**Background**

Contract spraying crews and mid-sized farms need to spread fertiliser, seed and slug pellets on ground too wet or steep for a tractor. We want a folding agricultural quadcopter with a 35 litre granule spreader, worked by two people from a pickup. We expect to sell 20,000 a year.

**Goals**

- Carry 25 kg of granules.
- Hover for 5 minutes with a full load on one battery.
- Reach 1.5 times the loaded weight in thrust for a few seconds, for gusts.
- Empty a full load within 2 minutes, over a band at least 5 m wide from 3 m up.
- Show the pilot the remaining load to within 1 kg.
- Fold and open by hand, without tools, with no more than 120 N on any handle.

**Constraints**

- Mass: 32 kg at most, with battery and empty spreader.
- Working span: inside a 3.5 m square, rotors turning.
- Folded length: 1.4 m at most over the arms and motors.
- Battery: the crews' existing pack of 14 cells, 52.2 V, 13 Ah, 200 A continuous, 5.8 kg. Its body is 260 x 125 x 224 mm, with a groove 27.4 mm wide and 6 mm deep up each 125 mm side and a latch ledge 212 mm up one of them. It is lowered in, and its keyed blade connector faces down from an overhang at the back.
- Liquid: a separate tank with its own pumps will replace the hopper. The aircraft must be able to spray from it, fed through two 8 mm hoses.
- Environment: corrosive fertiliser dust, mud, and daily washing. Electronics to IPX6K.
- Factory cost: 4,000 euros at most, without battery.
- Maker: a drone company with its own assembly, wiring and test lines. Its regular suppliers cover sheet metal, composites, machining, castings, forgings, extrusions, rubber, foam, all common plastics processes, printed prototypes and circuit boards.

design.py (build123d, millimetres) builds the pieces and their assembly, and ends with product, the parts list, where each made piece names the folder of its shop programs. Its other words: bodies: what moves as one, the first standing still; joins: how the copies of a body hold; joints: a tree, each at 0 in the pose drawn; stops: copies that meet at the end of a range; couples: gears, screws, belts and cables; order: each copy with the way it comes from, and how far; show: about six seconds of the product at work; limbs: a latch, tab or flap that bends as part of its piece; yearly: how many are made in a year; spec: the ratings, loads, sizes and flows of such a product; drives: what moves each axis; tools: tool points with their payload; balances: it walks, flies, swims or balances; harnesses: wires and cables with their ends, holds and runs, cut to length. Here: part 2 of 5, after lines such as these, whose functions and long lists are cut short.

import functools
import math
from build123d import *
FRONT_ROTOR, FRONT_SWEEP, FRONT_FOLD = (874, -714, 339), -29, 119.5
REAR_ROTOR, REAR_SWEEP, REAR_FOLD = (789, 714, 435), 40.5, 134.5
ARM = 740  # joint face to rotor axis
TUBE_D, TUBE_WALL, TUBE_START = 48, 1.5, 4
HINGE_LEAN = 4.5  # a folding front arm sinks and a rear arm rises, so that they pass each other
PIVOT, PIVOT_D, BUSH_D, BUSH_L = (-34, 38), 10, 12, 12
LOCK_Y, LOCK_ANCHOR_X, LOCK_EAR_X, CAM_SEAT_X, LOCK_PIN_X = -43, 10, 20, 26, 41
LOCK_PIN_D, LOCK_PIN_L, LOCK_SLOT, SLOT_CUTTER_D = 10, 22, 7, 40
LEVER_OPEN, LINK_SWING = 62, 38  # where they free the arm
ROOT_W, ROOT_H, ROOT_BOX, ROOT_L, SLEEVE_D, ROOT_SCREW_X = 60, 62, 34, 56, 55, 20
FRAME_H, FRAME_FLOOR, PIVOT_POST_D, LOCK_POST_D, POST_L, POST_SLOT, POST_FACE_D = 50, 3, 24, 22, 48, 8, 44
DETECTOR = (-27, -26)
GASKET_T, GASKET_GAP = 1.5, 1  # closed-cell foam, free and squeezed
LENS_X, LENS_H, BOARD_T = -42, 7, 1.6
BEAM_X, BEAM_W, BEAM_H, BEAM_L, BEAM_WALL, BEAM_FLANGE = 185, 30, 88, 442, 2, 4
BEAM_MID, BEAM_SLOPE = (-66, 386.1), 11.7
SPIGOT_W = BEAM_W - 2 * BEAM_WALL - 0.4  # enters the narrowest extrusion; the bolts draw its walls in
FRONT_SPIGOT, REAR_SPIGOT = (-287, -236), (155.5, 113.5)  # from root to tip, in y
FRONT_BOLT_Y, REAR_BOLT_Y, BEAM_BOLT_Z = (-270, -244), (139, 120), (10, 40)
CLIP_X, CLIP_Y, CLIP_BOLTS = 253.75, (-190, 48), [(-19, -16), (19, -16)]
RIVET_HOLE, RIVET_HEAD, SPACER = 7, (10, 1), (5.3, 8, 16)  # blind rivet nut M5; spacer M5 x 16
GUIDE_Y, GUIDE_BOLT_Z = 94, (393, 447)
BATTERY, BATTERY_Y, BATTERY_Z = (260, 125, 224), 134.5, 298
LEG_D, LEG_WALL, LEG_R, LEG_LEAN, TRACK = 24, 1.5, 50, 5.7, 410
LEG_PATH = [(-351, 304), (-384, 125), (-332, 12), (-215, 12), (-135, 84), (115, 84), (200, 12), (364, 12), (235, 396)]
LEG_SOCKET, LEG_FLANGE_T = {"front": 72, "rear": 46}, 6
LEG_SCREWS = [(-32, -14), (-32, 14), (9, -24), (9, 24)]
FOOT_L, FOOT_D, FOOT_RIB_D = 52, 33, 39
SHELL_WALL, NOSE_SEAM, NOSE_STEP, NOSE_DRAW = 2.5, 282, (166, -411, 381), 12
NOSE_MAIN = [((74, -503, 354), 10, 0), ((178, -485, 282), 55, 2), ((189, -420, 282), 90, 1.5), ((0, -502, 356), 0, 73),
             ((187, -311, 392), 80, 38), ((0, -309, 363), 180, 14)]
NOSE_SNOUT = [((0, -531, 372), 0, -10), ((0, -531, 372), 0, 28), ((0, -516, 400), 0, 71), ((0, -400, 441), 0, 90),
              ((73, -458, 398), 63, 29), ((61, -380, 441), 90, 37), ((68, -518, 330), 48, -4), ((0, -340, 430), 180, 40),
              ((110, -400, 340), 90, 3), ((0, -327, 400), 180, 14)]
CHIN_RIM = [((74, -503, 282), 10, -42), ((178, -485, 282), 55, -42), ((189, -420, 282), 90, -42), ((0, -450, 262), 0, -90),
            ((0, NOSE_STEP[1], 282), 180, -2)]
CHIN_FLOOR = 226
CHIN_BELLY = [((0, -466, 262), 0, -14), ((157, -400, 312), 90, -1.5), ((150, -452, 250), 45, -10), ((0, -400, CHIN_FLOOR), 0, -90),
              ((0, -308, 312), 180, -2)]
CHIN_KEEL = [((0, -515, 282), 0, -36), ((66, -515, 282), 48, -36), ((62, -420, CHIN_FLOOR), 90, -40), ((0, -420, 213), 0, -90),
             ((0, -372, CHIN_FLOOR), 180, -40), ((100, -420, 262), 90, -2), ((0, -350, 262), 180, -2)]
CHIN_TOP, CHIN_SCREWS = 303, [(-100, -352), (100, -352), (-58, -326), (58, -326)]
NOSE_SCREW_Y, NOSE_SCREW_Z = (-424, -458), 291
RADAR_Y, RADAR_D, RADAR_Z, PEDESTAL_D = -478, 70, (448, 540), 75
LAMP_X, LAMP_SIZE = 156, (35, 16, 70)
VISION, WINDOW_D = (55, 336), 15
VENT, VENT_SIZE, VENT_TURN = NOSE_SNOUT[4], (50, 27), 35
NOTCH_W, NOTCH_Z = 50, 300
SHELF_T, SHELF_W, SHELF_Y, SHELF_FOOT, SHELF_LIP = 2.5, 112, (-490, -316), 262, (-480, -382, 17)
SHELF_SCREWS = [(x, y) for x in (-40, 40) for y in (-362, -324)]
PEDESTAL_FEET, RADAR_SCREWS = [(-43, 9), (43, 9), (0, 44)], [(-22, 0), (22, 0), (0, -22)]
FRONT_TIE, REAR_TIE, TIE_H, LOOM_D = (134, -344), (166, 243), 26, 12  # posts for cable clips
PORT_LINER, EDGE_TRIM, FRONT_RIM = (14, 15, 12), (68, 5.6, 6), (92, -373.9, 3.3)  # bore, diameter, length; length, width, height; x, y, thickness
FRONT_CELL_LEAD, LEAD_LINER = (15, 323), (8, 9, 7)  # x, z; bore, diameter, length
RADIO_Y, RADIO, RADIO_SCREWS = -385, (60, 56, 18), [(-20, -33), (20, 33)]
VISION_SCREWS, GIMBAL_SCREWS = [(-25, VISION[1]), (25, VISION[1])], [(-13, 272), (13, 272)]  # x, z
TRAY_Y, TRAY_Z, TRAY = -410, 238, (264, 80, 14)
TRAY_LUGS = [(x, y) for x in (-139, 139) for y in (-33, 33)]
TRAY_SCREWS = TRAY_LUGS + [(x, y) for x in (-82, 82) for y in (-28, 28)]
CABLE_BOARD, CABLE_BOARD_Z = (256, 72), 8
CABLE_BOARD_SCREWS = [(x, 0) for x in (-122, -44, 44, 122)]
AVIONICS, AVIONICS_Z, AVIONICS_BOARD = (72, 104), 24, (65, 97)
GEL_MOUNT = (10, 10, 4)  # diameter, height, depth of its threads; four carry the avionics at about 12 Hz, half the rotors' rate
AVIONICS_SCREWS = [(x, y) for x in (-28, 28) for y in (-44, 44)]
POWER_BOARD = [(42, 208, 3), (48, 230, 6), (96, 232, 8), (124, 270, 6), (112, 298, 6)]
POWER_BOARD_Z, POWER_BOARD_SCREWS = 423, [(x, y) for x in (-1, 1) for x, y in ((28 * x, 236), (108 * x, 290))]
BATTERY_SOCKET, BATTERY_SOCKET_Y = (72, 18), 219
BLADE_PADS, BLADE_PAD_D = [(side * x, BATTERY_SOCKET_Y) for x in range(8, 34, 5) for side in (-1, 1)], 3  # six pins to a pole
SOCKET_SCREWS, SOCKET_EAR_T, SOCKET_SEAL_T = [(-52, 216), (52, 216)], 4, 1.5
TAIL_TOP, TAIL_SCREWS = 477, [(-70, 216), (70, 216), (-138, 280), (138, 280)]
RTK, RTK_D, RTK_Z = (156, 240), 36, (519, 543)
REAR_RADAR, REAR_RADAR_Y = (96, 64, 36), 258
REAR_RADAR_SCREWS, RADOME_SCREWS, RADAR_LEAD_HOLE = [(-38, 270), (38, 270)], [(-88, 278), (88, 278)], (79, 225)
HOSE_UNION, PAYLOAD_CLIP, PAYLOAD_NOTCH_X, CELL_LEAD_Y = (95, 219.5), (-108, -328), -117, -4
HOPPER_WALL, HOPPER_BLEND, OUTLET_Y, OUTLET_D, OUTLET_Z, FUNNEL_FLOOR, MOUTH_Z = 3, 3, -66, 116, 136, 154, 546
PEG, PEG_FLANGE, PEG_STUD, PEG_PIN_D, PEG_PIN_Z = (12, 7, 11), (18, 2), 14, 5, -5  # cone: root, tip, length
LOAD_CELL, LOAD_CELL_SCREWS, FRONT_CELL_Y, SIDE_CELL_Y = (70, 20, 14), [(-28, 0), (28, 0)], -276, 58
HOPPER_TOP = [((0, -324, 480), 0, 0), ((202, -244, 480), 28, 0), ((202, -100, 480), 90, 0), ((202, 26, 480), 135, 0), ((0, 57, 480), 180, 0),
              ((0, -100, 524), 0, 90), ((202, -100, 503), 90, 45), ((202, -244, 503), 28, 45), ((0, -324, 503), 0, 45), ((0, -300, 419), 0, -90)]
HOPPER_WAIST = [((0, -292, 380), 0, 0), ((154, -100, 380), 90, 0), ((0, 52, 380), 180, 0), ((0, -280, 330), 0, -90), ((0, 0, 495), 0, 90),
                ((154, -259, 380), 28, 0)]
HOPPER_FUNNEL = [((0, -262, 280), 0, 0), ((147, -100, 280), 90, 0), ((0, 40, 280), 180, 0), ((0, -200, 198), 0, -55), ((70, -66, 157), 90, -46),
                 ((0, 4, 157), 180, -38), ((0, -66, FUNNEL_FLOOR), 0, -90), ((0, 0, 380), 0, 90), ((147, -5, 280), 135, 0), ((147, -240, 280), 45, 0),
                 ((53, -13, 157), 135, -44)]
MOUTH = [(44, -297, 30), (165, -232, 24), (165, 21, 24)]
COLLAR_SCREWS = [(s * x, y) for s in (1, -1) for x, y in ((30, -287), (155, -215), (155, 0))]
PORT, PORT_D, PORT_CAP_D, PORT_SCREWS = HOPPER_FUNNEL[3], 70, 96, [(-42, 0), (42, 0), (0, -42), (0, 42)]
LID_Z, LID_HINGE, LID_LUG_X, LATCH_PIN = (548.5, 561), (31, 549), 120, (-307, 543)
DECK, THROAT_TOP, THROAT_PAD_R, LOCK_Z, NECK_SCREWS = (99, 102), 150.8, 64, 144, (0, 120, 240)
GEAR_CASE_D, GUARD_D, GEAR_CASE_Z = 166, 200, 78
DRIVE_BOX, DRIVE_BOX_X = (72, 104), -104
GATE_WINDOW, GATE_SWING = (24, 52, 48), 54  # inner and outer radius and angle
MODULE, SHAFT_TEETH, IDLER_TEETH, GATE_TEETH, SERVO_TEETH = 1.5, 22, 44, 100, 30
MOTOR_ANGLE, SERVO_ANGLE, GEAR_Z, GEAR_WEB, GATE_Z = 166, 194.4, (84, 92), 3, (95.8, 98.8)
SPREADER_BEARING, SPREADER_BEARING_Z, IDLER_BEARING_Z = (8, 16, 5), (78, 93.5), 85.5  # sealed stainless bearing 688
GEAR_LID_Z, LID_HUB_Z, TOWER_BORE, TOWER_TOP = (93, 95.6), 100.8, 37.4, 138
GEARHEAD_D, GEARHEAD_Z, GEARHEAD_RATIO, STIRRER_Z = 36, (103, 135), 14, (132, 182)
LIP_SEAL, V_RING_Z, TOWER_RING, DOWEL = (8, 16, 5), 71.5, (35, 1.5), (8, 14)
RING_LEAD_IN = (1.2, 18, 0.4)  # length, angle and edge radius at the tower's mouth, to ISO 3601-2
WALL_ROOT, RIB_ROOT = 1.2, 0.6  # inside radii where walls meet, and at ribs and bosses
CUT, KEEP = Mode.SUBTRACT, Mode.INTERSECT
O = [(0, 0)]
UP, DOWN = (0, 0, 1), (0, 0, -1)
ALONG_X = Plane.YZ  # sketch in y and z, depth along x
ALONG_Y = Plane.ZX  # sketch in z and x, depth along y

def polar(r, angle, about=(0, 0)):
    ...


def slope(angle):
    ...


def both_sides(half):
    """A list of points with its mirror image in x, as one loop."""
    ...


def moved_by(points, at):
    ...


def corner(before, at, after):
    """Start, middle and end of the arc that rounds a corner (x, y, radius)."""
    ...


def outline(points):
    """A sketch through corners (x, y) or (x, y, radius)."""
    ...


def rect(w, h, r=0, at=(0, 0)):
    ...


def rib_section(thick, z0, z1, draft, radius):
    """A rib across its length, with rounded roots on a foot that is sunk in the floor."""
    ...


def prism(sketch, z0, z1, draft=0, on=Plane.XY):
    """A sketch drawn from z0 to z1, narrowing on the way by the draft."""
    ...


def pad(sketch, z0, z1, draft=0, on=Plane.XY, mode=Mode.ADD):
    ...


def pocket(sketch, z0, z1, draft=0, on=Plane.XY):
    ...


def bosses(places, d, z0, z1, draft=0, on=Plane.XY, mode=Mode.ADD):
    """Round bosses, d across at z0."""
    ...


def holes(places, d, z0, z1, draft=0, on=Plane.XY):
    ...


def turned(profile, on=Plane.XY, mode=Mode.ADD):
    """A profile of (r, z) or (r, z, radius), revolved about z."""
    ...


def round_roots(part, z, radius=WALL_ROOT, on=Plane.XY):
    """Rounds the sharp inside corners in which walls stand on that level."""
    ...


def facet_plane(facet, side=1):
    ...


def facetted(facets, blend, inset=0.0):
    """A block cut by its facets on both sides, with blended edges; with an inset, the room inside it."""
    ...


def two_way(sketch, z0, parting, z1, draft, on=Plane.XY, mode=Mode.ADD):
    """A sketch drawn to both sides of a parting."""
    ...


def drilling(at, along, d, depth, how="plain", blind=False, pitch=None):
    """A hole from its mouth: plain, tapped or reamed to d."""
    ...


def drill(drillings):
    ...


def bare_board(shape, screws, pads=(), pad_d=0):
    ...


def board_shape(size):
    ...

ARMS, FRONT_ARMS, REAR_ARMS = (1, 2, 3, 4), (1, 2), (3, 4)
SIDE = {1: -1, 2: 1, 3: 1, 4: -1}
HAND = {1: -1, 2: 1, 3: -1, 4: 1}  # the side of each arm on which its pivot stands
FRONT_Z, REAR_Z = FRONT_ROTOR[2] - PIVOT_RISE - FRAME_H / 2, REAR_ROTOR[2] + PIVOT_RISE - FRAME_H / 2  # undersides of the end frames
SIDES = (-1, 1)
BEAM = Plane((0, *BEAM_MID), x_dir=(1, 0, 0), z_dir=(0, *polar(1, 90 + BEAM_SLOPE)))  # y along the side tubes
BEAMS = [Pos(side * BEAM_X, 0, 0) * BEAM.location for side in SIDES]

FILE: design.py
CELLS = [*[beam * Pos(0, SIDE_CELL_Y, BEAM_H / 2) * Rot(0, 0, 90) for beam in BEAMS], Pos(0, FRONT_CELL_Y, FRONT_Z + FRAME_FLOOR)]


def pod(i):
    (x, y, z), sweep = (FRONT_ROTOR, FRONT_SWEEP) if i in FRONT_ARMS else (REAR_ROTOR, REAR_SWEEP)
    return Pos(SIDE[i] * x, y, z) * Rot(0, 0, 90 + SIDE[i] * (sweep - 90))


def root(i):
    return pod(i) * Pos(-ARM, 0, 0)


def hinge(i):
    """All four arms share one root, turned over where the pivot is on the other side."""
    return root(i) * Rot(90 - 90 * HAND[i] - SIDE[i] * HINGE_LEAN, 0, 0)


def spot(place, *point):
    return (place * Pos(*point)).position


def way(place, *direction):
    return spot(place, *direction) - place.position


def plan(i, x, y, r=0):
    at = spot(hinge(i), x, y, 0)
    return at.X, at.Y, r


def plans(arms, x, y):
    return [plan(i, x, y)[:2] for i in arms]


ANCHOR = (LOCK_ANCHOR_X, LOCK_Y)
ANCHOR_SLOT = polar(SLOT_CUTTER_D / 2, -LINK_SWING / 2, ANCHOR)


def leg_place(side):
    """The plane of a leg loop, leaning in from its feet."""
    return Pos(side * TRACK / 2, 0, LEG_D / 2) * Rot(0, -side * LEG_LEAN, 0) * Pos(0, 0, -LEG_D / 2) * Plane.YZ.location


def leg_top(end, side):
    """On the end of the tube, z up along it."""
    top, next_corner = (spot(leg_place(side), *p) for p in (LEG_PATH[:2] if end == "front" else LEG_PATH[:-3:-1]))
    return Plane(top, x_dir=way(leg_place(side), 0, 0, 1), z_dir=top - next_corner)


def leg_screws(end, side):
    top = leg_top(end, side)
    at = top.origin + top.z_dir * (((FRONT_Z if end == "front" else REAR_Z) - top.origin.Z) / top.z_dir.Z)
    return [(at.X + side * x, at.Y + y) for x, y in LEG_SCREWS]


def beam_bolts(end):
    """Where the bolts cross a spigot, in y and z."""
    rows, z = (FRONT_BOLT_Y, FRONT_Z) if end == "front" else (REAR_BOLT_Y, REAR_Z)
    return [(y, z + dz) for y in rows for dz in BEAM_BOLT_Z]


def post_cores(arms, z):
    """Where the leaning axes of pivots and lock pins cross that level."""
    return [tuple(Axis(spot(hinge(i), *at), way(hinge(i), *UP)).intersect(Plane.XY.offset(z)))[:2] for i in arms for at in (PIVOT, ANCHOR)]


def rib_pair(a, b, thick, z0, z1, draft):
    for side in (1, -1):
        run = Vector(side * (b[0] - a[0]), b[1] - a[1])
        mid = Pos(side * (a[0] + b[0]) / 2, (a[1] + b[1]) / 2) * Rot(0, 0, math.degrees(math.atan2(run.Y, run.X)))
        pad(mid * rect(run.length, thick), z0, z1, draft)


def frame_tray(end, arms, z, outer, inner, channel, posts, studs, tie, ribs):
    """An end frame: an open, ribbed tray with a pivot post and a lock post at each corner. Its inner wall carries the arms' bending from pivot to pivot."""
    top, floor = z + FRAME_H, z + FRAME_FLOOR
    i = max(arms, key=SIDE.get)
    pad(outline(both_sides([*outer[:1], plan(i, 5, -51.5), plan(i, *ANCHOR), plan(i, 4, -36), plan(i, -3, -30.5, 4), plan(i, -16, -29.5, 7),
                            *[plan(i, *point) for point in POST_NECK[end]], *outer[1:]])), z, top, 0.7)
    pocket(outline(both_sides([*inner[:1], plan(i, 3, -47), plan(i, 16, -47), plan(i, 16, 33), *inner[1:]])), top, floor, 1.3)
    for side in SIDES:
        pocket(outline([(side * x, *rest) for x, *rest in channel]), top, floor + 2, 1.3)
    for a, b in ribs:
        rib_pair(a, b, 3, floor, floor + 4, 4)
    for y, _ in beam_bolts(end)[::2]:
        rib_pair((BEAM_X - 11, y), (BEAM_X + 11, y), 8.8, floor, z + BEAM_BOLT_Z[0] + 5, 2)
    bosses(plans(arms, *PIVOT), PIVOT_POST_D, z, top, 0.7)
    bosses(plans(arms, *ANCHOR), LOCK_POST_D, z, top, 0.7)
    for mouth_z in (z, top):
        cores = post_cores(arms, (3 * mouth_z + 2 * z + FRAME_H) / 5)
        holes(cores[0::2], BUSH_D - 2, mouth_z, z + FRAME_H / 2, 1.4)
        holes(cores[1::2], LOCK_PIN_D - 2, mouth_z, z + FRAME_H / 2, 1.4)
    bosses(posts, 9, floor, top, 0.8)
    bosses(plans(arms, *DETECTOR), 8, floor, floor + 3, 3)
    bosses(both_sides([tie]), 9, floor, z + TIE_H, 0.8)
    bosses(studs, 8, floor, z + 10, 3)
    holes(leg_screws(end, 1) + leg_screws(end, -1), 5.9, floor, z, 4)


def frame_holes(end, arms, z, posts, tie):
    top = z + FRAME_H
    return [*[drilling((s * (BEAM_X + BEAM_W / 2), y, h), (-s, 0, 0), 5.2, BEAM_W) for s in (1, -1) for y, h in beam_bolts(end)],
            *[drilling((s * BEAM_X, LOOM_PORT_Y[end], z + FRAME_H / 2), (0, LOOM_PORT_Y[end], 0), PORT_LINER[1], 16) for s in (1, -1)],
            *[drilling(spot(hinge(i), *at, 32), way(hinge(i), *DOWN), d, 64, "reamed") for i in arms for at, d in ((PIVOT, BUSH_D), (ANCHOR, LOCK_PIN_D))],
            *[drilling((x, y, top), DOWN, 4, 10, "tapped", blind=True) for x, y in posts],
            *[drilling((x, y, z + TIE_H), DOWN, 4, 10, "tapped", blind=True) for x, y in both_sides([tie])],
            *[drilling((x, y, z + 6), DOWN, 3, 6, "tapped") for x, y in plans(arms, *DETECTOR)]]


def machine_frame(arms, z, spigot):
    rod_z = spot(hinge(arms[0]), *ANCHOR).Z
    holes(plans(arms, *ANCHOR_SLOT), SLOT_CUTTER_D, rod_z - POST_SLOT / 2, rod_z + POST_SLOT / 2)
    for i in arms:  # square to each leaning pivot: the ends of its post, and the flat on which the arm stops
        for side in (1, -1):
            holes([PIVOT], POST_FACE_D, side * POST_L / 2, side * ROOT_H / 2, on=Plane(hinge(i)))
        pocket(rect(4, 16, at=(LOCK_EAR_X + 2, LOCK_Y)), -FRAME_H, FRAME_H, on=Plane(hinge(i)))
    for x in (-BEAM_X, BEAM_X):
        for side in (1, -1):
            centre = (x + side * (SPIGOT_W + SPIGOT_CUTTER_D) / 2, sum(spigot) / 2)
            pocket(rect(SPIGOT_CUTTER_D, abs(spigot[1] - spigot[0]) + SPIGOT_CUTTER_D, SPIGOT_CUTTER_D / 2, centre), z, z + FRAME_H)


def spigot_corners(spigot, half, past):
    tip = spigot[1] + math.copysign(past, spigot[1] - spigot[0])
    return [(BEAM_X + half, tip), (BEAM_X - half, tip)]


SPIGOT_CUTTER_D, SPIGOT_CAST, SPIGOT_ROOM = 16, 13.9, 8.35
# Two walls run into each pivot post at its full width. They bear 90 MPa in front and 110 behind at full thrust
POST_NECK = {"front": [(-45.5, 19, 4), (-30, 27.5), (-39, 47.5)], "rear": [(-43, 15.5, 2), (-27.5, 30), (-38, 48)]}
LOOM_PORT_Y = {"front": -303, "rear": 184}
CELL_LEAD_HOLE = drilling((FRONT_CELL_LEAD[0], -310, FRONT_CELL_LEAD[1]), (0, -1, 0), *LEAD_LINER[1:])
FRONT_HOLES = [*frame_holes("front", FRONT_ARMS, FRONT_Z, SHELF_SCREWS, FRONT_TIE), *[drilling((x, y, FRONT_Z), UP, 4, 10, "tapped") for x, y in (*CHIN_SCREWS, PAYLOAD_CLIP)],
               CELL_LEAD_HOLE]
REAR_HOLES = [*frame_holes("rear", REAR_ARMS, REAR_Z, TAIL_SCREWS + SOCKET_SCREWS, REAR_TIE),
              *[drilling((x, y, POWER_BOARD_Z), DOWN, 3, 10, "tapped") for x, y in POWER_BOARD_SCREWS],
              *[drilling((x, y, REAR_Z), UP, 3, 6, "tapped") for x, y in RADOME_SCREWS]]


@functools.cache
def front_frame_casting():
    outer = [(158, -376, 30), (BEAM_X + SPIGOT_CAST, -295.5, 6), *spigot_corners(FRONT_SPIGOT, SPIGOT_CAST, 0), (BEAM_X - SPIGOT_CAST, -308, 2), (120, -310, 10)]
    inner = [(159, -372.4, 34), (216, -315.4)]
    channel = [(210, -310), (210, -302), (BEAM_X + SPIGOT_ROOM - 2, -298.5, 8), (BEAM_X + SPIGOT_ROOM, FRONT_BOLT_Y[0] - 4.5),
               *spigot_corners(FRONT_SPIGOT, SPIGOT_ROOM, 5), (BEAM_X - SPIGOT_ROOM, -309.4, 2)]
    with BuildPart() as part:
        pad(outline(both_sides([(50, -311), (37, FRONT_CELL_Y + 10, 4)])), FRONT_Z, FRONT_Z + FRAME_FLOOR, 3)
        for x in (-30, 0, 30):
            pad(rect(3.6, 23, 1, (x, -300)), FRONT_Z + FRAME_FLOOR, FRONT_Z + 14, 3)
        frame_tray("front", FRONT_ARMS, FRONT_Z, outer, inner, channel, SHELF_SCREWS, [*CHIN_SCREWS, PAYLOAD_CLIP], FRONT_TIE,
                   [((3, -373), (28, -313)), ((55, -373), (88, -313))])
        holes(moved_by(LOAD_CELL_SCREWS, (0, FRONT_CELL_Y)), 4.9, FRONT_Z + FRAME_FLOOR, FRONT_Z, 4)
    return part.part


def make_front_frame():
    with BuildPart() as part:
        add(front_frame_casting())
        machine_frame(FRONT_ARMS, FRONT_Z, FRONT_SPIGOT)
        drill(FRONT_HOLES)
    return part.part


@functools.cache
def rear_frame_casting():
    outer = [(122, 306, 30), (BEAM_X + SPIGOT_CAST, 163, 12), *spigot_corners(REAR_SPIGOT, SPIGOT_CAST, 0), (BEAM_X - SPIGOT_CAST, 193.4, 2), (138, 201.4, 10)]
    inner = [(121, 302.4, 27), (223, 186.5), (140, 206.6, 14)]
    channel = [(219, 182), (219, 178.5), (BEAM_X + SPIGOT_ROOM - 3.5, 167.2, 13), (BEAM_X + SPIGOT_ROOM, REAR_BOLT_Y[0] + 4.5),
               *spigot_corners(REAR_SPIGOT, SPIGOT_ROOM, 5), (BEAM_X - SPIGOT_ROOM, 193, 2)]
    floor = REAR_Z + FRAME_FLOOR
    with BuildPart() as part:
        frame_tray("rear", REAR_ARMS, REAR_Z, outer, inner, channel, TAIL_SCREWS + SOCKET_SCREWS, POWER_BOARD_SCREWS, REAR_TIE,
                   [((14, 205), (14, 303)), ((50, 205), (50, 303))])
        bosses(RADOME_SCREWS, 8, floor, floor + 3, 3)
        holes(REAR_RADAR_SCREWS, 4.9, floor, REAR_Z, 4)
        holes([RADAR_LEAD_HOLE], 13, floor, REAR_Z, 6)
        holes(both_sides([HOSE_UNION]), 12.6, floor, REAR_Z, 4)
    return part.part


def make_rear_frame():
    with BuildPart() as part:
        add(rear_frame_casting())
        machine_frame(REAR_ARMS, REAR_Z, REAR_SPIGOT)
        drill(REAR_HOLES)
    return part.part


def fold(i):
    return FRONT_FOLD if i in FRONT_ARMS else REAR_FOLD


def clip_place(i):
    """On the axis of the folded arm; the front clips hang the other way up."""
    front = i in FRONT_ARMS
    folded = hinge(i) * Pos(*PIVOT) * Rot(0, 0, fold(i)) * Pos(*PIVOT).inverse()
    along = way(folded, 1, 0, 0)
    z = folded.position.Z + (CLIP_Y[not front] - folded.position.Y) * along.Z / along.Y
    return Pos(SIDE[i] * CLIP_X, CLIP_Y[not front], z) * Rot(math.degrees(math.atan(along.Z / along.Y)), 0, 90 - 90 * SIDE[i]) * Rot(180 * front, 0, 0)


def clip_bolts(i):
    return [tuple(spot(clip_place(i), 0, *p))[1:] for p in CLIP_BOLTS]


GUIDE_BOLTS = [(GUIDE_Y, z) for z in GUIDE_BOLT_Z]
BEAM_CORNER = 2.5
BEAM_SECTION = rect(BEAM_H, BEAM_W, BEAM_CORNER), rect(BEAM_H - 2 * BEAM_FLANGE, BEAM_W - 2 * BEAM_WALL, 0.5)


def beam_holes(side):
    def from_face(face, points, d, depth):
        return [drilling(BEAM.to_local_coords(Vector(face * BEAM_W / 2, y, z)), (-face, 0, 0), d, depth) for y, z in points]

    return [*from_face(side, beam_bolts("front") + beam_bolts("rear"), 5.2, BEAM_W), *from_face(side, clip_bolts(2) + clip_bolts(3), RIVET_HOLE, BEAM_WALL),
            *from_face(-side, GUIDE_BOLTS, RIVET_HOLE, BEAM_WALL), drilling((0, CELL_LEAD_Y, BEAM_H / 2), DOWN, 10, BEAM_FLANGE),
            *[drilling((0, SIDE_CELL_Y + x, BEAM_H / 2), DOWN, 4, BEAM_FLANGE, "tapped") for x, _ in LOAD_CELL_SCREWS]]


def side_tube(side):
    with BuildPart() as part:
        with BuildSketch(ALONG_Y):
            add(BEAM_SECTION[0])
            add(BEAM_SECTION[1], mode=CUT)
        extrude(amount=BEAM_L / 2, both=True)
        drill(beam_holes(side))
    return part.part


def make_left_side_tube():
    return side_tube(1)


def make_right_side_tube():
    return side_tube(-1)


CLIP_FOOT, CLIP_W, CLIP_WALL, CLIP_MOUTH, RIVET_RECESS_D = BEAM_X + BEAM_W / 2 - CLIP_X, 27, 9, 44, RIVET_HEAD[0] + 0.6


def make_arm_clip():
    """Holds a folded arm with about 115 N, in TPU of 70 Shore D."""
    bore, lip = TUBE_D + 0.6, CLIP_MOUTH / 2
    with BuildPart() as part:
        two_way(rect(50, 4, 1, (0, CLIP_FOOT + 2)), -27, 0, 27, 0.5, ALONG_Y)
        for z in (-8, 8):
            two_way(rect(5, 26, at=(z, CLIP_FOOT + 15)), -10, 0, 10, 1, ALONG_Y)
        for end in (-CLIP_W / 2, CLIP_W / 2):
            bosses(O, bore + 2 * CLIP_WALL, 0, end, 1, ALONG_Y)
        for end in (-CLIP_W / 2, CLIP_W / 2):
            holes(O, bore + 0.4, end, 0, 1, ALONG_Y)
            pocket(outline(both_sides([(lip, 0), (lip, 15), (lip + 15, 40)])), end, 0, 1, ALONG_Y)
        holes(CLIP_BOLTS, 5.5, CLIP_FOOT, CLIP_FOOT + 4, on=ALONG_X)
        holes(CLIP_BOLTS, RIVET_RECESS_D, CLIP_FOOT, CLIP_FOOT + RIVET_HEAD[1], on=ALONG_X)
    return part.part


GUIDE_X = (BATTERY[0] / 2 + 0.4, BEAM_X - BEAM_W / 2)
GUIDE_Z = (BATTERY_Z - 5, 460)


def make_battery_guide():
    face, back = GUIDE_X
    middle, height = (0, sum(GUIDE_Z) / 2), GUIDE_Z[1] - GUIDE_Z[0]
    wells = [(0, z) for z in GUIDE_BOLT_Z]
    with BuildPart() as part:
        pad(rect(32, height, 3.5, middle), back, face, 1, ALONG_X)
        pocket(rect(27, height - 5, 2, middle), back, face + 2.5, 1, ALONG_X)
        round_roots(part, face + 2.5, on=ALONG_X)
        bosses(wells, 17.5, face, back, 1, ALONG_X)
        holes(wells, 13, face, back - 4, 1, ALONG_X)
        holes(wells, RIVET_RECESS_D, back, back - RIVET_HEAD[1], on=ALONG_X)
        holes(wells, 5.5, face, back, on=ALONG_X)
        for y in (-12, 12):
            pad(rect(3, height - 12, 1, (y, middle[1] - 3)), face, face - 6, 2, ALONG_X)
        round_roots(part, face, RIB_ROOT, ALONG_X)
        pad(rect(24, 4, 1, (0, BATTERY_Z - 2)), face, face - 14, 0.5, ALONG_X)
    return part.part


CATCH_W, CATCH_T, CATCH_HOOK, CATCH_Z, CATCH_TOP, CATCH_OPEN = 24, 3, 4.4, 510, 542, 6


def behind_catch(low):
    """The room behind the finger, which tapers to its tip."""
    back, top = GUIDE_X[0] + CATCH_T, CATCH_TOP + 40
    side = [(back + (GUIDE_Z[1] - z) * slope(0.7), z) for z in (low, top)]
    return prism(outline([*side, (GUIDE_X[1] + 1.5, top), (GUIDE_X[1], low)]), -13, 13, on=Plane.XZ)


def make_latch_guide():
    """A battery guide with a springy finger. Its hook snaps 4 mm over a ledge of the battery, and a thumb frees it with about 10 N."""
    face, foot = GUIDE_X[0], GUIDE_Z[1] - 2
    guide = make_battery_guide()
    ramp = prism(outline([(face, CATCH_Z + 1), (face - CATCH_HOOK, CATCH_Z + 1), (face - CATCH_HOOK, CATCH_Z + 3), (face, CATCH_Z + 13)]), -20, 20, on=Plane.XZ)
    with BuildPart() as part:
        add(guide)
        add(prism(rect(CATCH_W, CATCH_TOP - foot, 1, (0, (CATCH_TOP + foot) / 2)), face + CATCH_T + 1, face, 1, ALONG_X) - behind_catch(foot - 1))
        fillet(part.edges().sort_by_distance((face + CATCH_T, 0, GUIDE_Z[1]))[0], WALL_ROOT)
        pad(rect(CATCH_W - 2, 3, 0.5, (0, CATCH_Z + 1.5)), face, face - CATCH_HOOK, 0.5, ALONG_X)
        for y in (-8, 0, 8):
            add(prism(rect(2, 16, at=(y, CATCH_Z + 8)), face, face - CATCH_HOOK, 1, ALONG_X) & ramp)
    return part.part


# ---------------------------------------------------------------- Landing gear
def leg_line():
    points = [(*p, LEG_R) for p in LEG_PATH]
    corners = [[Vector(*LEG_PATH[0])], *[corner(*points[k - 1:k + 2]) for k in range(1, len(points) - 1)], [Vector(*LEG_PATH[-1])]]
    edges = []
    for here, ahead in zip(corners, corners[1:]):
        edges += [Edge.make_three_point_arc(*here)] if len(here) == 3 else []
        edges.append(Edge.make_line(here[-1], ahead[0]))
    return edges


def make_leg_loop():
    line = Wire(leg_line())
    with BuildPart() as part:
        with BuildSketch(Plane(line @ 0, z_dir=line % 0)):
            Circle(LEG_D / 2)
            Circle(LEG_D / 2 - LEG_WALL, mode=CUT)
        sweep(path=line)
        drill(LEG_HOLES)
    return part.part


LEG_SOCKET_D, LEG_BOLT_UP = 33, 12


def leg_seat(end, side):
    """The frame's underside, as the bracket sees it."""
    return Plane(leg_top(end, side).location.inverse() * Pos(side * BEAM_X, leg_top(end, side).origin.Y, FRONT_Z if end == "front" else REAR_Z))


def leg_bracket_holes(end, side):
    top, depth = leg_top(end, side), LEG_SOCKET[end]
    z = FRONT_Z if end == "front" else REAR_Z
    return [drilling((0, 0, -depth), UP, LEG_D + 0.1, depth + 28), drilling((0, -17, LEG_BOLT_UP - depth), (0, 1, 0), 5.2, 34),
            *[drilling(top.to_local_coords(Vector(x, y, z)), -leg_seat(end, side).z_dir, 5, LEG_FLANGE_T, "tapped") for x, y in leg_screws(end, side)]]


LEG_HOLES = [drilling(spot(leg_place(1).inverse() * leg_top(end, 1).location, 0, -LEG_D / 2, LEG_BOLT_UP - depth),
                      way(leg_place(1).inverse() * leg_top(end, 1).location, 0, 1, 0), 5.2, LEG_D) for end, depth in LEG_SOCKET.items()]


@functools.cache
def leg_bracket_casting(end, side):
    seat, depth = leg_seat(end, 1), LEG_SOCKET[end]
    with BuildPart() as part:
        pad(outline([(-41, -22, 7), (2, -33, 10), (20, -31, 8), (20, 31, 8), (2, 33, 10), (-41, 22, 7)]), 34, -14, 2)
        split(bisect_by=seat.offset(-LEG_FLANGE_T))
        bosses(O, LEG_SOCKET_D, 27, -depth, 0.7)
        split(bisect_by=seat, keep=Keep.BOTTOM)
        holes(O, LEG_D - 0.4, -depth, 28, 0.9)
        turned([(0, -depth), (LEG_D / 2 + 1, -depth), (LEG_D / 2 - 1, 2 - depth), (0, 2 - depth)], mode=CUT)
    return part.part if side > 0 else mirror(part.part, Plane.YZ)


def leg_bracket(end, side):
    casting = leg_bracket_casting(end, side)
    with BuildPart() as part:
        add(casting)
        drill(leg_bracket_holes(end, side))
    return part.part


def make_leg_bracket_1():
    return leg_bracket("front", -1)


def make_leg_bracket_2():
    return leg_bracket("front", 1)


def make_leg_bracket_3():
    return leg_bracket("rear", 1)


def make_leg_bracket_4():
    return leg_bracket("rear", -1)


FOOT_BANDS = [(0, FOOT_L, FOOT_D), *[(start, 10, FOOT_RIB_D) for start in (0, 14, 28, 42)]]  # start, length, diameter


def make_front_foot():
    """Half of a ribbed sleeve for the straight of the front leg."""
    with BuildPart() as part:
        for start, length, d in FOOT_BANDS:
            bosses(O, d, start, start + length, on=ALONG_X)
        holes(O, LEG_D + 0.1, 0, FOOT_L, on=ALONG_X)
        split(bisect_by=Plane.XY)
    return part.part


def make_rear_foot():
    """Half of a ribbed sleeve for the rear bend, about the bend's centre."""
    with BuildPart() as part:
        for start, length, d in FOOT_BANDS:
            with BuildSketch(Plane.XZ.rotated((0, 0, math.degrees((start - FOOT_L / 2) / LEG_R)))):
                with Locations((LEG_R, 0)):
                    Circle(d / 2)
                    Circle(LEG_D / 2 + 0.05 if d == FOOT_D else FOOT_D / 2 - 1, mode=CUT)
                    Rectangle(d, d, align=(Align.CENTER, Align.MAX), mode=CUT)
            revolve(axis=Axis.Z, revolution_arc=math.degrees(length / LEG_R))
    return part.part


# ---------------------------------------------------------------- Nose
DRAW = Plane(Rot(NOSE_DRAW, 0, 0))  # the upper shell leaves its mould leaning forward
FRAME_TOP = FRONT_Z + FRAME_H


def on_facet(facet, x, z, side=1):
    """The point of a facet that lies at x and z."""
    plane = facet_plane(facet)
    n, p = plane.z_dir, plane.origin
    return Vector(side * x, p.Y - (n.X * (x - p.X) + n.Z * (z - p.Z)) / n.Y, z)


def lamp_place(side):
    return Pos(on_facet(NOSE_MAIN[0], LAMP_X, NOSE_SEAM, side)) * Rot(0, 0, side * NOSE_MAIN[0][1])


def window_place(side):
    return Pos(on_facet(NOSE_SNOUT[0], *VISION, side)) * Rot(90 + NOSE_DRAW, 0, 0)


def vent_place(side):
    return facet_plane(VENT, side).location * Rot(0, 0, side * VENT_TURN)


def drawn_from(point):
    return Plane(point, x_dir=(1, 0, 0), z_dir=DRAW.z_dir)


@functools.cache
def nose_body(inset=0.0):
    floor = [((0, 0, NOSE_SEAM - 30 - 3 * inset), 0, -90)]
    return facetted(NOSE_MAIN + floor, 6, inset) + facetted(NOSE_SNOUT + floor, 5, inset)

def under_nose():
    """All that lies under the rim of the upper shell, which steps up over the frame and the hinges."""
    x, y, z = NOSE_STEP
    steps = outline(both_sides([(x - 3, FRAME_TOP), (x, z), (400, z), (400, 100)]))
    return prism(rect(800, 800, at=(0, -400)), 100, NOSE_SEAM) + prism(steps, -y, 0, on=Plane.XZ)


NOSE_SIDE_X = NOSE_MAIN[2][0][0] - (NOSE_SCREW_Z - NOSE_SEAM) * slope(NOSE_MAIN[2][2])
NOSE_SCREWS = [(y, NOSE_SCREW_Z) for y in NOSE_SCREW_Y]


def camera_notch():
    return prism(rect(NOTCH_W + 2, 30, at=(0, -517)), NOSE_SEAM, NOTCH_Z, 3)


def make_nose_shell():
    with BuildPart() as part:
        add(nose_body())
        add(nose_body(SHELL_WALL), mode=CUT)
        add(under_nose(), mode=CUT)
        pocket(Face(Wire([Edge.make_ellipse(RADAR_D / 2 + 2.2, RADAR_D / 2 + 4.6)])), -30, 30, on=drawn_from((0, RADAR_Y, 411)))
        add(camera_notch(), mode=CUT)
        for side in (1, -1):
            pocket(rect(LAMP_SIZE[0] + 2, 12), 0, LAMP_SIZE[2] + 0.3, 0.7, Plane(lamp_place(side)))
            holes(O, WINDOW_D + 0.1, -4, 2, on=Plane(window_place(side)))
            holes(O, 11, -16, 16, on=drawn_from(vent_place(side).position))
            holes(NOSE_SCREWS, 3.2, side * 180, side * 195, on=ALONG_X)
    return part.part


@functools.cache
def chin_body(inset=0.0):
    roof = lambda z: [((0, 0, z + 3 * inset), 0, 90)]
    return facetted(CHIN_RIM + roof(296), 6, inset) + facetted(CHIN_BELLY + roof(330), 8, inset) + facetted(CHIN_KEEL + roof(300), 5, inset)


def over_chin():
    """All that lies above the rim of the lower shell."""
    y = NOSE_STEP[1] + 4
    return prism(outline([(-700, NOSE_SEAM), (y, NOSE_SEAM), (y + 3, CHIN_TOP), (-100, CHIN_TOP), (-100, 500), (-700, 500)]), -400, 400, on=ALONG_X)


LAMP_SCREW = (0, LAMP_SIZE[1] + 4)
LAMP_SCREWS = [tuple(spot(lamp_place(side), *LAMP_SCREW))[:2] for side in (-1, 1)]
NOSE_LUG_X = NOSE_MAIN[2][0][0] - SHELL_WALL - 4.25


def payload_notch():
    return prism(rect(14, 12, at=(PAYLOAD_NOTCH_X, CHIN_BELLY[4][0][1])), CHIN_TOP, CHIN_TOP - 14, 3)


def make_chin_shell():
    with BuildPart() as stands:
        bosses(LAMP_SCREWS, 7, 240, NOSE_SEAM, 0.7)
        for side in (1, -1):
            for y in NOSE_SCREW_Y:
                pad(rect(9, 7, 1, (side * NOSE_LUG_X, y)), NOSE_SEAM - 14, NOSE_SCREW_Z + 5, 1.5)
        add(chin_body(SHELL_WALL / 2), mode=KEEP)
    with BuildPart() as part:
        add(chin_body())
        add(chin_body(SHELL_WALL), mode=CUT)
        add(over_chin(), mode=CUT)
        add(stands.part)
        bosses(moved_by(TRAY_SCREWS, (0, TRAY_Y)), 7, 227, TRAY_Z, 1)
        holes(moved_by(TRAY_SCREWS, (0, TRAY_Y)), 2.4, TRAY_Z, 228, 0.5)
        holes(LAMP_SCREWS, 2.4, NOSE_SEAM, NOSE_SEAM - 14, 0.5)
        bosses(CHIN_SCREWS, 17, 227, FRONT_Z, 1)
        holes(CHIN_SCREWS, 13, CHIN_FLOOR, FRONT_Z - 3, 1)
        round_roots(part, CHIN_FLOOR + SHELL_WALL, RIB_ROOT)
        holes(CHIN_SCREWS, 4.5, FRONT_Z - 3, FRONT_Z)
        pocket(rect(NOTCH_W + 2, 60, 3, (0, -511)), NOSE_SEAM, 200, 0.8)
        add(payload_notch(), mode=CUT)
        for side in (1, -1):
            holes(NOSE_SCREWS, 2.3, side * 177, side * 190, on=ALONG_X)
    return part.part


SNOUT_ROOF = facet_plane(NOSE_SNOUT[2])
COLLAR_PLANE = SNOUT_ROOF.shift_origin(Axis((0, RADAR_Y, 0), UP))


def make_radar_collar():
    """Lies on the shell and closes the gap round the pedestal."""
    with BuildPart() as part:
        with BuildSketch():
            with Locations((0, 1.5)):
                Ellipse(41, 43)
            Ellipse(36.05, 38.5, mode=CUT)
        extrude(amount=2)
    return part.part


def make_vent_grille():
    w, h = VENT_SIZE
    with BuildPart() as part:
        pad(rect(w, h, 5), 0, 2, 15)
        holes(O, MEMBRANE[0] + 0.6, 0, MEMBRANE[1] + 0.1)
        for x in range(-18, 19, 6):
            pocket(rect(2, h - 8, 0.9, (x, 0)), 2, 0, 3)
    return part.part


SHELF_TOP = FRAME_TOP + SHELF_T
SHELF_BOLTS = [*[(x, RADAR_Y + y) for x, y in PEDESTAL_FEET], *[(x, RADIO_Y + y) for x, y in RADIO_SCREWS]]
SHELF_PORT, SHELF_PORT_D = (0, RADAR_Y + 17), 26
SHELF_NECK = SHELF_W - 6 * SHELF_T


def make_sensor_shelf():
    """Reaches forward from the frame with radio and radar; its apron carries the cameras."""
    (front, back), (lip0, lip1, lip), t = SHELF_Y, SHELF_LIP, SHELF_T
    x = SHELF_W / 2
    with BuildPart() as part:
        pad(outline([(back, SHELF_TOP), (front, SHELF_TOP, 2 * t), (front, SHELF_FOOT), (front + t, SHELF_FOOT), (front + t, FRAME_TOP, t), (back, FRAME_TOP)]),
            -SHELF_NECK / 2, SHELF_NECK / 2, on=ALONG_X)
        pad(outline(both_sides([(x, SHELF_TOP, 2 * t), (x, SHELF_TOP - lip), (x - t, SHELF_TOP - lip), (x - t, FRAME_TOP, t)])), -lip1, -lip0, on=Plane.XZ)
        holes(SHELF_SCREWS, 4.5, FRAME_TOP, SHELF_TOP)
        holes(SHELF_BOLTS, 3.4, FRAME_TOP, SHELF_TOP)
        holes([SHELF_PORT], SHELF_PORT_D, FRAME_TOP, SHELF_TOP)
        holes(VISION_SCREWS + GIMBAL_SCREWS, 3.4, -front, -front - t, on=Plane.XZ)
    return part.part


def make_radar_pedestal():
    height = RADAR_Z[0] - SHELF_TOP
    with BuildPart() as part:
        turned([(0, 0), (PEDESTAL_D / 2, 0), (RADAR_D / 2, height, 1), (0, height)])
        for x, y in PEDESTAL_FEET:
            pad(Rot(0, 0, math.degrees(math.atan2(y, x))) * rect(16, 14, 4, (math.hypot(x, y) - 3, 0)), 0, 3, 1)
        turned([(0, 0), (PEDESTAL_D / 2 - 2.5, 0), (RADAR_D / 2 - 2.4, height - 3, 1), (0, height - 3)], mode=CUT)
        holes(PEDESTAL_FEET, 3.4, 0, 3)
        holes(RADAR_SCREWS, 4.5, height - 3, height)
        holes([(0, SHELF_PORT[1] - RADAR_Y)], 18, height - 3, height)
    return part.part


GEL_MOUNT_Z = AVIONICS_Z - GEL_MOUNT[1]


def make_board_tray():
    w, d, h = TRAY
    with BuildPart() as part:
        pad(rect(w, d, 5), 0, h, 1)
        for x, y in TRAY_LUGS:
            pad(rect(22, 13, 6, (x - math.copysign(4, x), y)), 0, 3, 2)
        pocket(rect(w - 4.4, d - 4.4, 3), h, 2, 1)
        round_roots(part, 2)
        bosses(CABLE_BOARD_SCREWS, 6.4, 2, CABLE_BOARD_Z, 1)
        round_roots(part, 2, RIB_ROOT)
        for x in (-100, -66, 0, 66, 100):
            pad(Pos(x, 0) * rib_section(1.6, 2, 4, 2, RIB_ROOT), 2 - d / 2, d / 2 - 2, on=Plane.XZ)
        holes(CABLE_BOARD_SCREWS, 2.4, CABLE_BOARD_Z, 0, 0.5)
        bosses(TRAY_SCREWS[len(TRAY_LUGS):], 8, 2, 3, 2)
        holes(TRAY_SCREWS, 3.4, 0, 3)
        bosses(AVIONICS_SCREWS, 11, 0, GEL_MOUNT_Z, 1)
        holes(AVIONICS_SCREWS, 7, 0, GEL_MOUNT_Z - 2.5, 1)
        holes(AVIONICS_SCREWS, 3.4, 0, GEL_MOUNT_Z)
    return part.part


def make_cable_board():
    return bare_board(board_shape(CABLE_BOARD), CABLE_BOARD_SCREWS)


AVIONICS_FLOOR, AVIONICS_ROOF = 4.5, 6.5  # under and over the board
AVIONICS_SLOTS, AVIONICS_SLOT = [(-26, 0), (26, -12)], (9, 42)
BREATHER_AT, MEMBRANE = (-8, -2), (19, 0.3)  # over the barometer


def make_avionics_case():
    w, d = AVIONICS
    rim = AVIONICS_FLOOR + BOARD_T
    with BuildPart() as part:
        pad(rect(w, d, 5), rim, 0, 2)
        pocket(rect(w - 4, d - 4, 3), rim, 2, 2)
        bosses(AVIONICS_SCREWS, 7, 2, AVIONICS_FLOOR, 2)
        holes(AVIONICS_SCREWS, 3.4, AVIONICS_FLOOR, 0, 1)
    return part.part


def make_avionics_lid():
    """The sockets stand in two wells. Sealant joins these to the board, and the rim to the case."""
    w, d = AVIONICS
    with BuildPart() as part:
        pad(rect(w, d, 5), 0, AVIONICS_ROOF, 2)
        pocket(rect(w - 4, d - 4, 3), 0, AVIONICS_ROOF - 2, 2)
        bosses(AVIONICS_SCREWS, 7, AVIONICS_ROOF - 2, 0, 2)
        holes(AVIONICS_SCREWS, 3.5, 0, AVIONICS_ROOF, 1)
        for slot in AVIONICS_SLOTS:
            pad(rect(AVIONICS_SLOT[0] + 3.4, AVIONICS_SLOT[1] + 3.4, 3.7, slot), AVIONICS_ROOF - 2, 0, 2)
            pocket(rect(AVIONICS_SLOT[0] + 0.2, AVIONICS_SLOT[1] + 0.2, 2, slot), 0, AVIONICS_ROOF, 1)
        round_roots(part, AVIONICS_ROOF - 2, RIB_ROOT)
        holes([BREATHER_AT], 3, AVIONICS_ROOF - 2, AVIONICS_ROOF)
    return part.part


def make_avionics_board():
    return bare_board(board_shape(AVIONICS_BOARD), AVIONICS_SCREWS)


# ---------------------------------------------------------------- Tail
TAIL_Z = REAR_Z + FRAME_H
TAIL_PLAN = [(122, 306, 30), (191, 270, 8), (191, 166, 6), (174, 166, 6), (138, 202, 10)]
RTK_SCREWS = [(0, -11), (0, 11)]


def grown(points, by):
    """A symmetric outline, grown or shrunk all round."""
    sketch = outline(both_sides(points))
    if by:
        sketch = Face(sketch.outer_wire().offset_2d(by))
    return sketch if sketch.normal_at().Z > 0 else -sketch


def make_power_board():
    return bare_board(both_sides(POWER_BOARD), POWER_BOARD_SCREWS, BLADE_PADS, BLADE_PAD_D)


def tail_body(inset=0.0):
    with BuildPart() as part:
        pad(grown(TAIL_PLAN, -inset), TAIL_Z, TAIL_TOP - inset, 6)
        bosses(both_sides([RTK]), 56 - 2 * inset, TAIL_TOP - 4, RTK_Z[0] - inset, 11)
    return part.part


def make_tail_cover():
    outside, inside = tail_body(), tail_body(2.2)
    with BuildPart() as part:
        add(outside)
        add(inside, mode=CUT)
        bosses(TAIL_SCREWS, 13.5, TAIL_TOP - 1, TAIL_Z, 1.5)
        for z in (TAIL_TOP - 2.2, TAIL_TOP, RTK_Z[0] - 2.2):
            round_roots(part, z)
        holes(TAIL_SCREWS, 9.6, TAIL_TOP, TAIL_Z + 2.5, 1.5)
        holes(TAIL_SCREWS, 4.5, TAIL_Z, TAIL_Z + 2.5)
        pocket(rect(BATTERY_SOCKET[0] + 1, BATTERY_SOCKET[1] + 1, 3, (0, BATTERY_SOCKET_Y)), TAIL_TOP - 2.2, TAIL_TOP)
        for x, y in both_sides([RTK]):
            holes([(x, y)], 12, RTK_Z[0] - 2.2, RTK_Z[0])
            holes([(x + u, y + v) for u, v in RTK_SCREWS], 3.4, RTK_Z[0] - 2.2, RTK_Z[0])
    return part.part


def make_socket_seal():
    """Hugs the battery socket and covers the gap round it"""
    with BuildPart() as part:
        pad(rect(BATTERY_SOCKET[0] + 10, BATTERY_SOCKET[1] + 10, 8), 0, SOCKET_SEAL_T)
        pocket(rect(*BATTERY_SOCKET, 3), 0, SOCKET_SEAL_T)
    return part.part


RADOME = (REAR_RADAR[0] + 50, REAR_RADAR[1] + 12, REAR_RADAR[2] + 4)


def make_tail_radome():
    w, d, h = RADOME
    with BuildPart() as part:
        pad(rect(w, d, 10), 0, -h, 3)
        fillet(part.edges().group_by(Axis.Z)[0], 5)
        for x, y in RADOME_SCREWS:
            pad(rect(26, 12, 5, (x - math.copysign(7, x), y - REAR_RADAR_Y)), 0, -2.5, 2)
        pocket(rect(w - 4, d - 4, 8), 0, 2 - h, 3)
        fillet(part.faces().filter_by(Axis.Z).sort_by(Axis.Z)[1].edges(), 3)
        pocket(rect(12, 30, at=(w / 2, -14)), 0, -h + 8, 2)
        holes([(x, y - REAR_RADAR_Y) for x, y in RADOME_SCREWS], 3.4, 0, -2.5)
    return part.part


# ---------------------------------------------------------------- Hopper
HOPPER_SEAT = (tuple(BEAM.from_local_coords((0, 0, BEAM_H / 2 + LOAD_CELL[2] + PEG_FLANGE[1]))), 180, BEAM_SLOPE - 90)
MOUTH_FLANGE = 18
PORT_PLANE = facet_plane(PORT)
NECK_BORE = OUTLET_D - 2 * HOPPER_WALL + 0.6
NECK_HOLES = [drilling((*polar(OUTLET_D / 2, a, (0, OUTLET_Y)), LOCK_Z), (*polar(-1, a), 0), 6.6, 5) for a in NECK_SCREWS]
HOPPER_HOLES = [drilling(PORT[0], -PORT_PLANE.z_dir, PORT_D, HOPPER_WALL + 1), *NECK_HOLES,
                drilling((0, OUTLET_Y, OUTLET_Z), UP, NECK_BORE, FUNNEL_FLOOR - OUTLET_Z),
                *[drilling(spot(cell, 0, 0, LOAD_CELL[2] + PEG_FLANGE[1]), way(cell, *UP), 6.1, HOPPER_WALL + 1) for cell in CELLS],
                *[drilling((x, y, MOUTH_Z), DOWN, 4.5, HOPPER_WALL + 1) for x, y in COLLAR_SCREWS],
                *[drilling(PORT_PLANE.from_local_coords(p), -PORT_PLANE.z_dir, 4.5, HOPPER_WALL + 1) for p in PORT_SCREWS]]


@functools.cache
def hopper_block():
    """One blend radius larger than the hopper, with the dome over the mouth and the end of the neck that are trimmed off."""
    r = HOPPER_BLEND
    with BuildPart() as part:
        add(facetted([*HOPPER_TOP, HOPPER_SEAT], 10, -r))
        add(facetted(HOPPER_WAIST, 10, -r))
        add(facetted(HOPPER_FUNNEL, 14, -r))
        pad(grown(MOUTH, r), 500, MOUTH_Z + r)
        fillet(part.edges().group_by(Axis.Z)[-1], r + 5)
        pad(grown(MOUTH, 2 + r - MOUTH_FLANGE), MOUTH_Z, MOUTH_Z + 20 + r)
        bosses([(0, OUTLET_Y)], OUTLET_D + 2 * r, 190, OUTLET_Z - 30)
    return part.solid()


def hopper_body(inset=0):
    return hopper_block().offset_3d([], -HOPPER_BLEND - inset, kind=Kind.ARC)


def make_hopper():
    outside, inside = hopper_body(), hopper_body(HOPPER_WALL)
    with BuildPart() as part:
        add(outside)
        add(inside, mode=CUT)
        pocket(grown(MOUTH, -4), MOUTH_Z, MOUTH_Z + 30)
        split(bisect_by=Plane.XY.offset(OUTLET_Z))
        drill(HOPPER_HOLES)
    return part.part


PEG_PROFILE = [(PEG_FLANGE[0] / 2, PEG_FLANGE[1]), (PEG_FLANGE[0] / 2, 0), (PEG[0] / 2, 0), (PEG[1] / 2, -PEG[2]), (0, -PEG[2])]
PEG_HOLES = [drilling((0, PEG[0] / 2, PEG_PIN_Z + 0.35), (0, -1, 0), PEG_PIN_D + 1, PEG[0])]  # clear above the pin, so that the flange bears the load


def make_hopper_foot():
    """Bolted tight through the hopper's wall. Its cone drops into a load cell; a pin through each side cell keeps it there"""
    top = PEG_FLANGE[1] + PEG_STUD
    with BuildPart() as part:
        turned([(0, top), (3, top), (3, PEG_FLANGE[1]), *PEG_PROFILE])
        drill(PEG_HOLES)
    return part.part


def make_port_cap():
    r, spigot = PORT_CAP_D / 2, PORT_D / 2 - 0.3
    with BuildPart() as part:
        turned([(0, 7), (spigot - 4, 7, 2), (spigot, 2.5, 1), (r - 0.1, 2.5, 1), (r, 0), (spigot, 0), (spigot - 0.1, -3), (spigot - 1.9, -3), (spigot - 2.1, 1.2),
                (spigot - 5, 4.5), (0, 4.5)])
        holes(PORT_SCREWS, 4.5, 0, 2.5)
    return part.part


COLLAR_Z, LID_PIN_D, TIGHT_EYE_D = MOUTH_Z - 7, 3, 2.92
COLLAR_LUGS = [s * LID_LUG_X + x for s in (1, -1) for x in (-5.2, 5.2)]
LATCH_LUGS, LATCH_W = (-17, 17), 50


def make_hopper_collar():
    with BuildPart() as part:
        pad(grown(MOUTH, 3.4), COLLAR_Z, LID_Z[0], 1.5)
        for x in COLLAR_LUGS:
            pad(rect(4.6, 12.5, 1, (x, LID_HINGE[0] - 1.75)), COLLAR_Z, LID_Z[0] - 0.5, 1)
            pad(rect(4.2, 8.4, 0.8, (x, LID_HINGE[0])), LID_Z[0] - 0.5, LID_HINGE[1] + 4.5, 1)
        for x in LATCH_LUGS:
            pad(rect(4.6, 12, 1, (x, LATCH_PIN[0] + 2.5)), COLLAR_Z, LATCH_PIN[1] + 3.6, 1)
        pocket(grown(MOUTH, 0.7), COLLAR_Z, MOUTH_Z, 1.5)
        pocket(grown(MOUTH, -MOUTH_FLANGE), MOUTH_Z, LID_Z[0])
        holes(COLLAR_SCREWS, 4.5, MOUTH_Z, LID_Z[0])
        holes([LID_HINGE], TIGHT_EYE_D, -150, 150, on=ALONG_X)
        holes([LATCH_PIN], TIGHT_EYE_D, -30, 30, on=ALONG_X)
    return part.part


def make_hopper_lid():
    low, top = LID_Z
    with BuildPart() as part:
        pad(grown(MOUTH, 4), low, top, 4)
        fillet(part.edges().group_by(Axis.Z)[-1], 2)
        for x in (-LID_LUG_X, LID_LUG_X):
            pad(rect(5, 12.5, 1, (x, LID_HINGE[0] - 2.25)), low, low + 6, 1)
            pad(rect(5, 8, 1, (x, LID_HINGE[0])), low, low - 3.5, 1)
        pad(rect(28, 9, 1, (0, LATCH_PIN[0] + 3.5)), low, top, 2)  # the latch bears here, straight above its pin
        pocket(rect(23, 2.6, 0.5, (0, LATCH_PIN[0] + 3)), low, top - 2.5, 2)
        pocket(grown(MOUTH, 1.5), low, top - 2.5, 4)
        for x in (-80, 0, 80):
            pad(rect(1.8, 270, at=(x, -125)), top - 2.5, top - 8, 2)
        for y in (-190, -120, -50):
            pad(rect(290, 1.8, at=(0, y)), top - 2.5, top - 7.5, 2)
        holes([LID_HINGE], LID_PIN_D + 0.25, -150, 150, on=ALONG_X)
    return part.part


def make_lid_latch():
    """About its pin: a plate with two ears, and a hook that locks itself on the nose of the lid."""
    hook = LID_Z[1] - LATCH_PIN[1]
    with BuildPart() as part:
        pad(rect(hook + 8, LATCH_W, 1, (hook / 2, 0)), -6, -8.5, 3, ALONG_Y)
        pad(rect(3.9, LATCH_W, 1, (hook + 2.05, 0)), -6, 17, 0.5, ALONG_Y)
        pocket(outline([(2, hook), (3, hook + 0.8), (18, hook + 1.4), (18, hook)]), -LATCH_W, LATCH_W, on=ALONG_X)
        for side in (1, -1):
            pad(rect(hook + 6, 4.6, 1, (hook / 2 - 1, side * (LATCH_W / 2 - 2.6))), -6, 4, 1, ALONG_Y)
        fillet(part.edges().sort_by_distance((0, -6, hook))[0], WALL_ROOT)
        holes(O, TIGHT_EYE_D, -30, 30, on=ALONG_X)
    return part.part


# ---------------------------------------------------------------- Spreader
def centres(*teeth):
    return MODULE * sum(teeth) / 2


IDLER_AT = polar(centres(SHAFT_TEETH, IDLER_TEETH), MOTOR_ANGLE)
MOTOR_AT = polar(2 * centres(SHAFT_TEETH, IDLER_TEETH), MOTOR_ANGLE)
SERVO_AT = polar(centres(GATE_TEETH, SERVO_TEETH), SERVO_ANGLE)
GEAR_MOTOR_SCREWS, SERVO_SCREWS = [(0, -14), (0, 14)], [(-34.85, 5), (14.65, -5)]
SPREADER_SEAT_D = SPREADER_BEARING[1] - 0.08  # the gear between the two bearings keeps them on their shoulders
FLOATING_SEAT_D = SPREADER_BEARING[1] + 0.02  # the case slides over the lower bearing, so that closing it loads neither balls nor gearhead
CASE_SCREWS = [polar(74, a) for a in (0, 60, 300, 108, 282)]
BOX_SCREWS = [(DRIVE_BOX_X + x, y) for x in (-20, 20) for y in (-DRIVE_BOX[1] / 2 - 4.5, DRIVE_BOX[1] / 2 + 4.5)]
THROAT_HOLES = [drilling((*polar(THROAT_PAD_R - (LOCK_Z - DECK[1]) * slope(0.5), a), LOCK_Z), (*polar(-1, a), 0), 6.4, 6) for a in NECK_SCREWS]
NECK_RING_R = NECK_BORE / 2 - 0.25
SQUARE_NUT, NUT_SEAT_R = (10, 5), NECK_RING_R - 2.7  # DIN 557 M6
RING_HOLES = [drilling((*polar(NECK_RING_R, a), LOCK_Z), (*polar(-1, a), 0), 6.4, 3) for a in NECK_SCREWS]
DOWELS, GEARHEAD_SCREWS = [IDLER_AT, polar(-60, MOTOR_ANGLE)], [polar(14, a) for a in range(45, 360, 90)]
CASE_FLOOR, CASE_RIM = GEAR_CASE_Z + 2.5, GEAR_LID_Z[0] - GASKET_GAP


def sector(r0, r1, start, end):
    arc = lambda r: Edge.make_three_point_arc(*[polar(r, a) for a in (start, (start + end) / 2, end)])
    return Face(Wire([arc(r1), Edge.make_line(polar(r1, end), polar(r0, end)), arc(r0), Edge.make_line(polar(r0, start), polar(r1, start))]))


def outlets(grow=0):
    r0, r1, angle = GATE_WINDOW
    half = angle / 2 + 2.5 * grow
    return [sector(r0 - grow, r1 + grow, a - half, a + half) for a in (90, 270)]


def gear(teeth):
    """Involute teeth of 20 degrees with 0.25 of backlash to a pair; a tooth stands on +x."""
    pitch_r, pressure = MODULE * teeth / 2, math.radians(20)
    base_r, tip_r, root_r = pitch_r * math.cos(pressure), pitch_r + MODULE, pitch_r - 1.25 * MODULE
    involute = lambda a: math.tan(a) - a
    half = lambda r: math.degrees((math.pi * MODULE / 2 - 0.125) / (2 * pitch_r) + involute(pressure) - involute(math.acos(min(base_r / r, 1))))
    edges = []
    for k in range(teeth):
        at = 360 * k / teeth
        up, down = ([polar(r, at + s * half(r)) for r in (root_r, pitch_r, tip_r)] for s in (-1, 1))
        edges += [Edge.make_three_point_arc(*up), Edge.make_line(up[2], down[2]), Edge.make_three_point_arc(*down[::-1]),
                  Edge.make_line(down[0], polar(root_r, at + 360 / teeth - half(root_r)))]
    return Face(Wire(edges))


def gear_case_plan(z0, z1, inset, draft, mode=Mode.ADD):
    bosses(O, GEAR_CASE_D - 2 * inset, z0, z1, draft, mode=mode)
    pad(rect(110 - 2 * inset, DRIVE_BOX[1] + 26 - 2 * inset, 10 - inset, (DRIVE_BOX_X + 17, 0)), z0, z1, draft, mode=mode)


@functools.cache
def deck_moulding():
    """The hopper's floor, with a closed tower for the stirrer's gearhead."""
    under, top = DECK
    roof, bore, (lead, lead_angle, edge) = GEARHEAD_Z[1], TOWER_BORE / 2, RING_LEAD_IN
    fin = prism(rib_section(2.6, top, 130, 0.7, RIB_ROOT), 60, 82, on=ALONG_X)
    fin &= prism(outline([(60, under), (81.1, under), (81, top + 3), (60, 128)]), -3, 3, on=Plane.XZ)
    with BuildPart() as part:
        gear_case_plan(under, top, 0, 2)
        bosses(O, 124, top, THROAT_TOP, 0.8)
        round_roots(part, top)
        for angle in NECK_SCREWS:
            pad(Rot(0, 0, angle) * rect(5, 15, 1, (THROAT_PAD_R - 2.5, 0)), top, THROAT_TOP - 0.5, 0.5)
        for angle in (20, 45, 70, 292, 315, 340):
            add(Rot(0, 0, angle) * fin)
        holes(O, OUTLET_D + 0.8, THROAT_TOP, top, 0.6)
        bosses(O, TOWER_BORE + 5.4, top, TOWER_TOP, 0.8)
        bosses(O, LIP_SEAL[1] + 5, TOWER_TOP, roof + LIP_SEAL[2] + 1.5, 2)
        fillet(part.faces().sort_by_distance((OUTLET_D / 3, 0, top))[0].edges(), WALL_ROOT)
        turned([(0, under - 1), (bore + 1, under - 1), (bore + 1, under), (bore + lead * slope(lead_angle), under, edge), (bore, under + lead, edge),
                (bore - (roof - under - lead) * slope(0.6), roof), (0, roof)], mode=CUT)
        holes(O, LIP_SEAL[1] - 0.08, roof, roof + LIP_SEAL[2])
        holes(O, LIP_SEAL[0] + 0.6, roof, roof + 8)
        holes(GEARHEAD_SCREWS, 3.2, roof, TOWER_TOP)
        for outlet in outlets():
            pocket(outlet, under, top)
        bosses(moved_by(SERVO_SCREWS, SERVO_AT), 6.6, top, top + 7.5, 1)
        holes(moved_by(SERVO_SCREWS, SERVO_AT), 2.4, top + 7.5, under + 1.5, 0.5)
        holes([MOTOR_AT, SERVO_AT], 13.6, under, top)
        holes(CASE_SCREWS + BOX_SCREWS + moved_by(GEAR_MOTOR_SCREWS, MOTOR_AT), 3.4, under, top)
    return part.part


def make_spreader_deck():
    with BuildPart() as part:
        add(deck_moulding())
        drill(THROAT_HOLES)
    return part.part
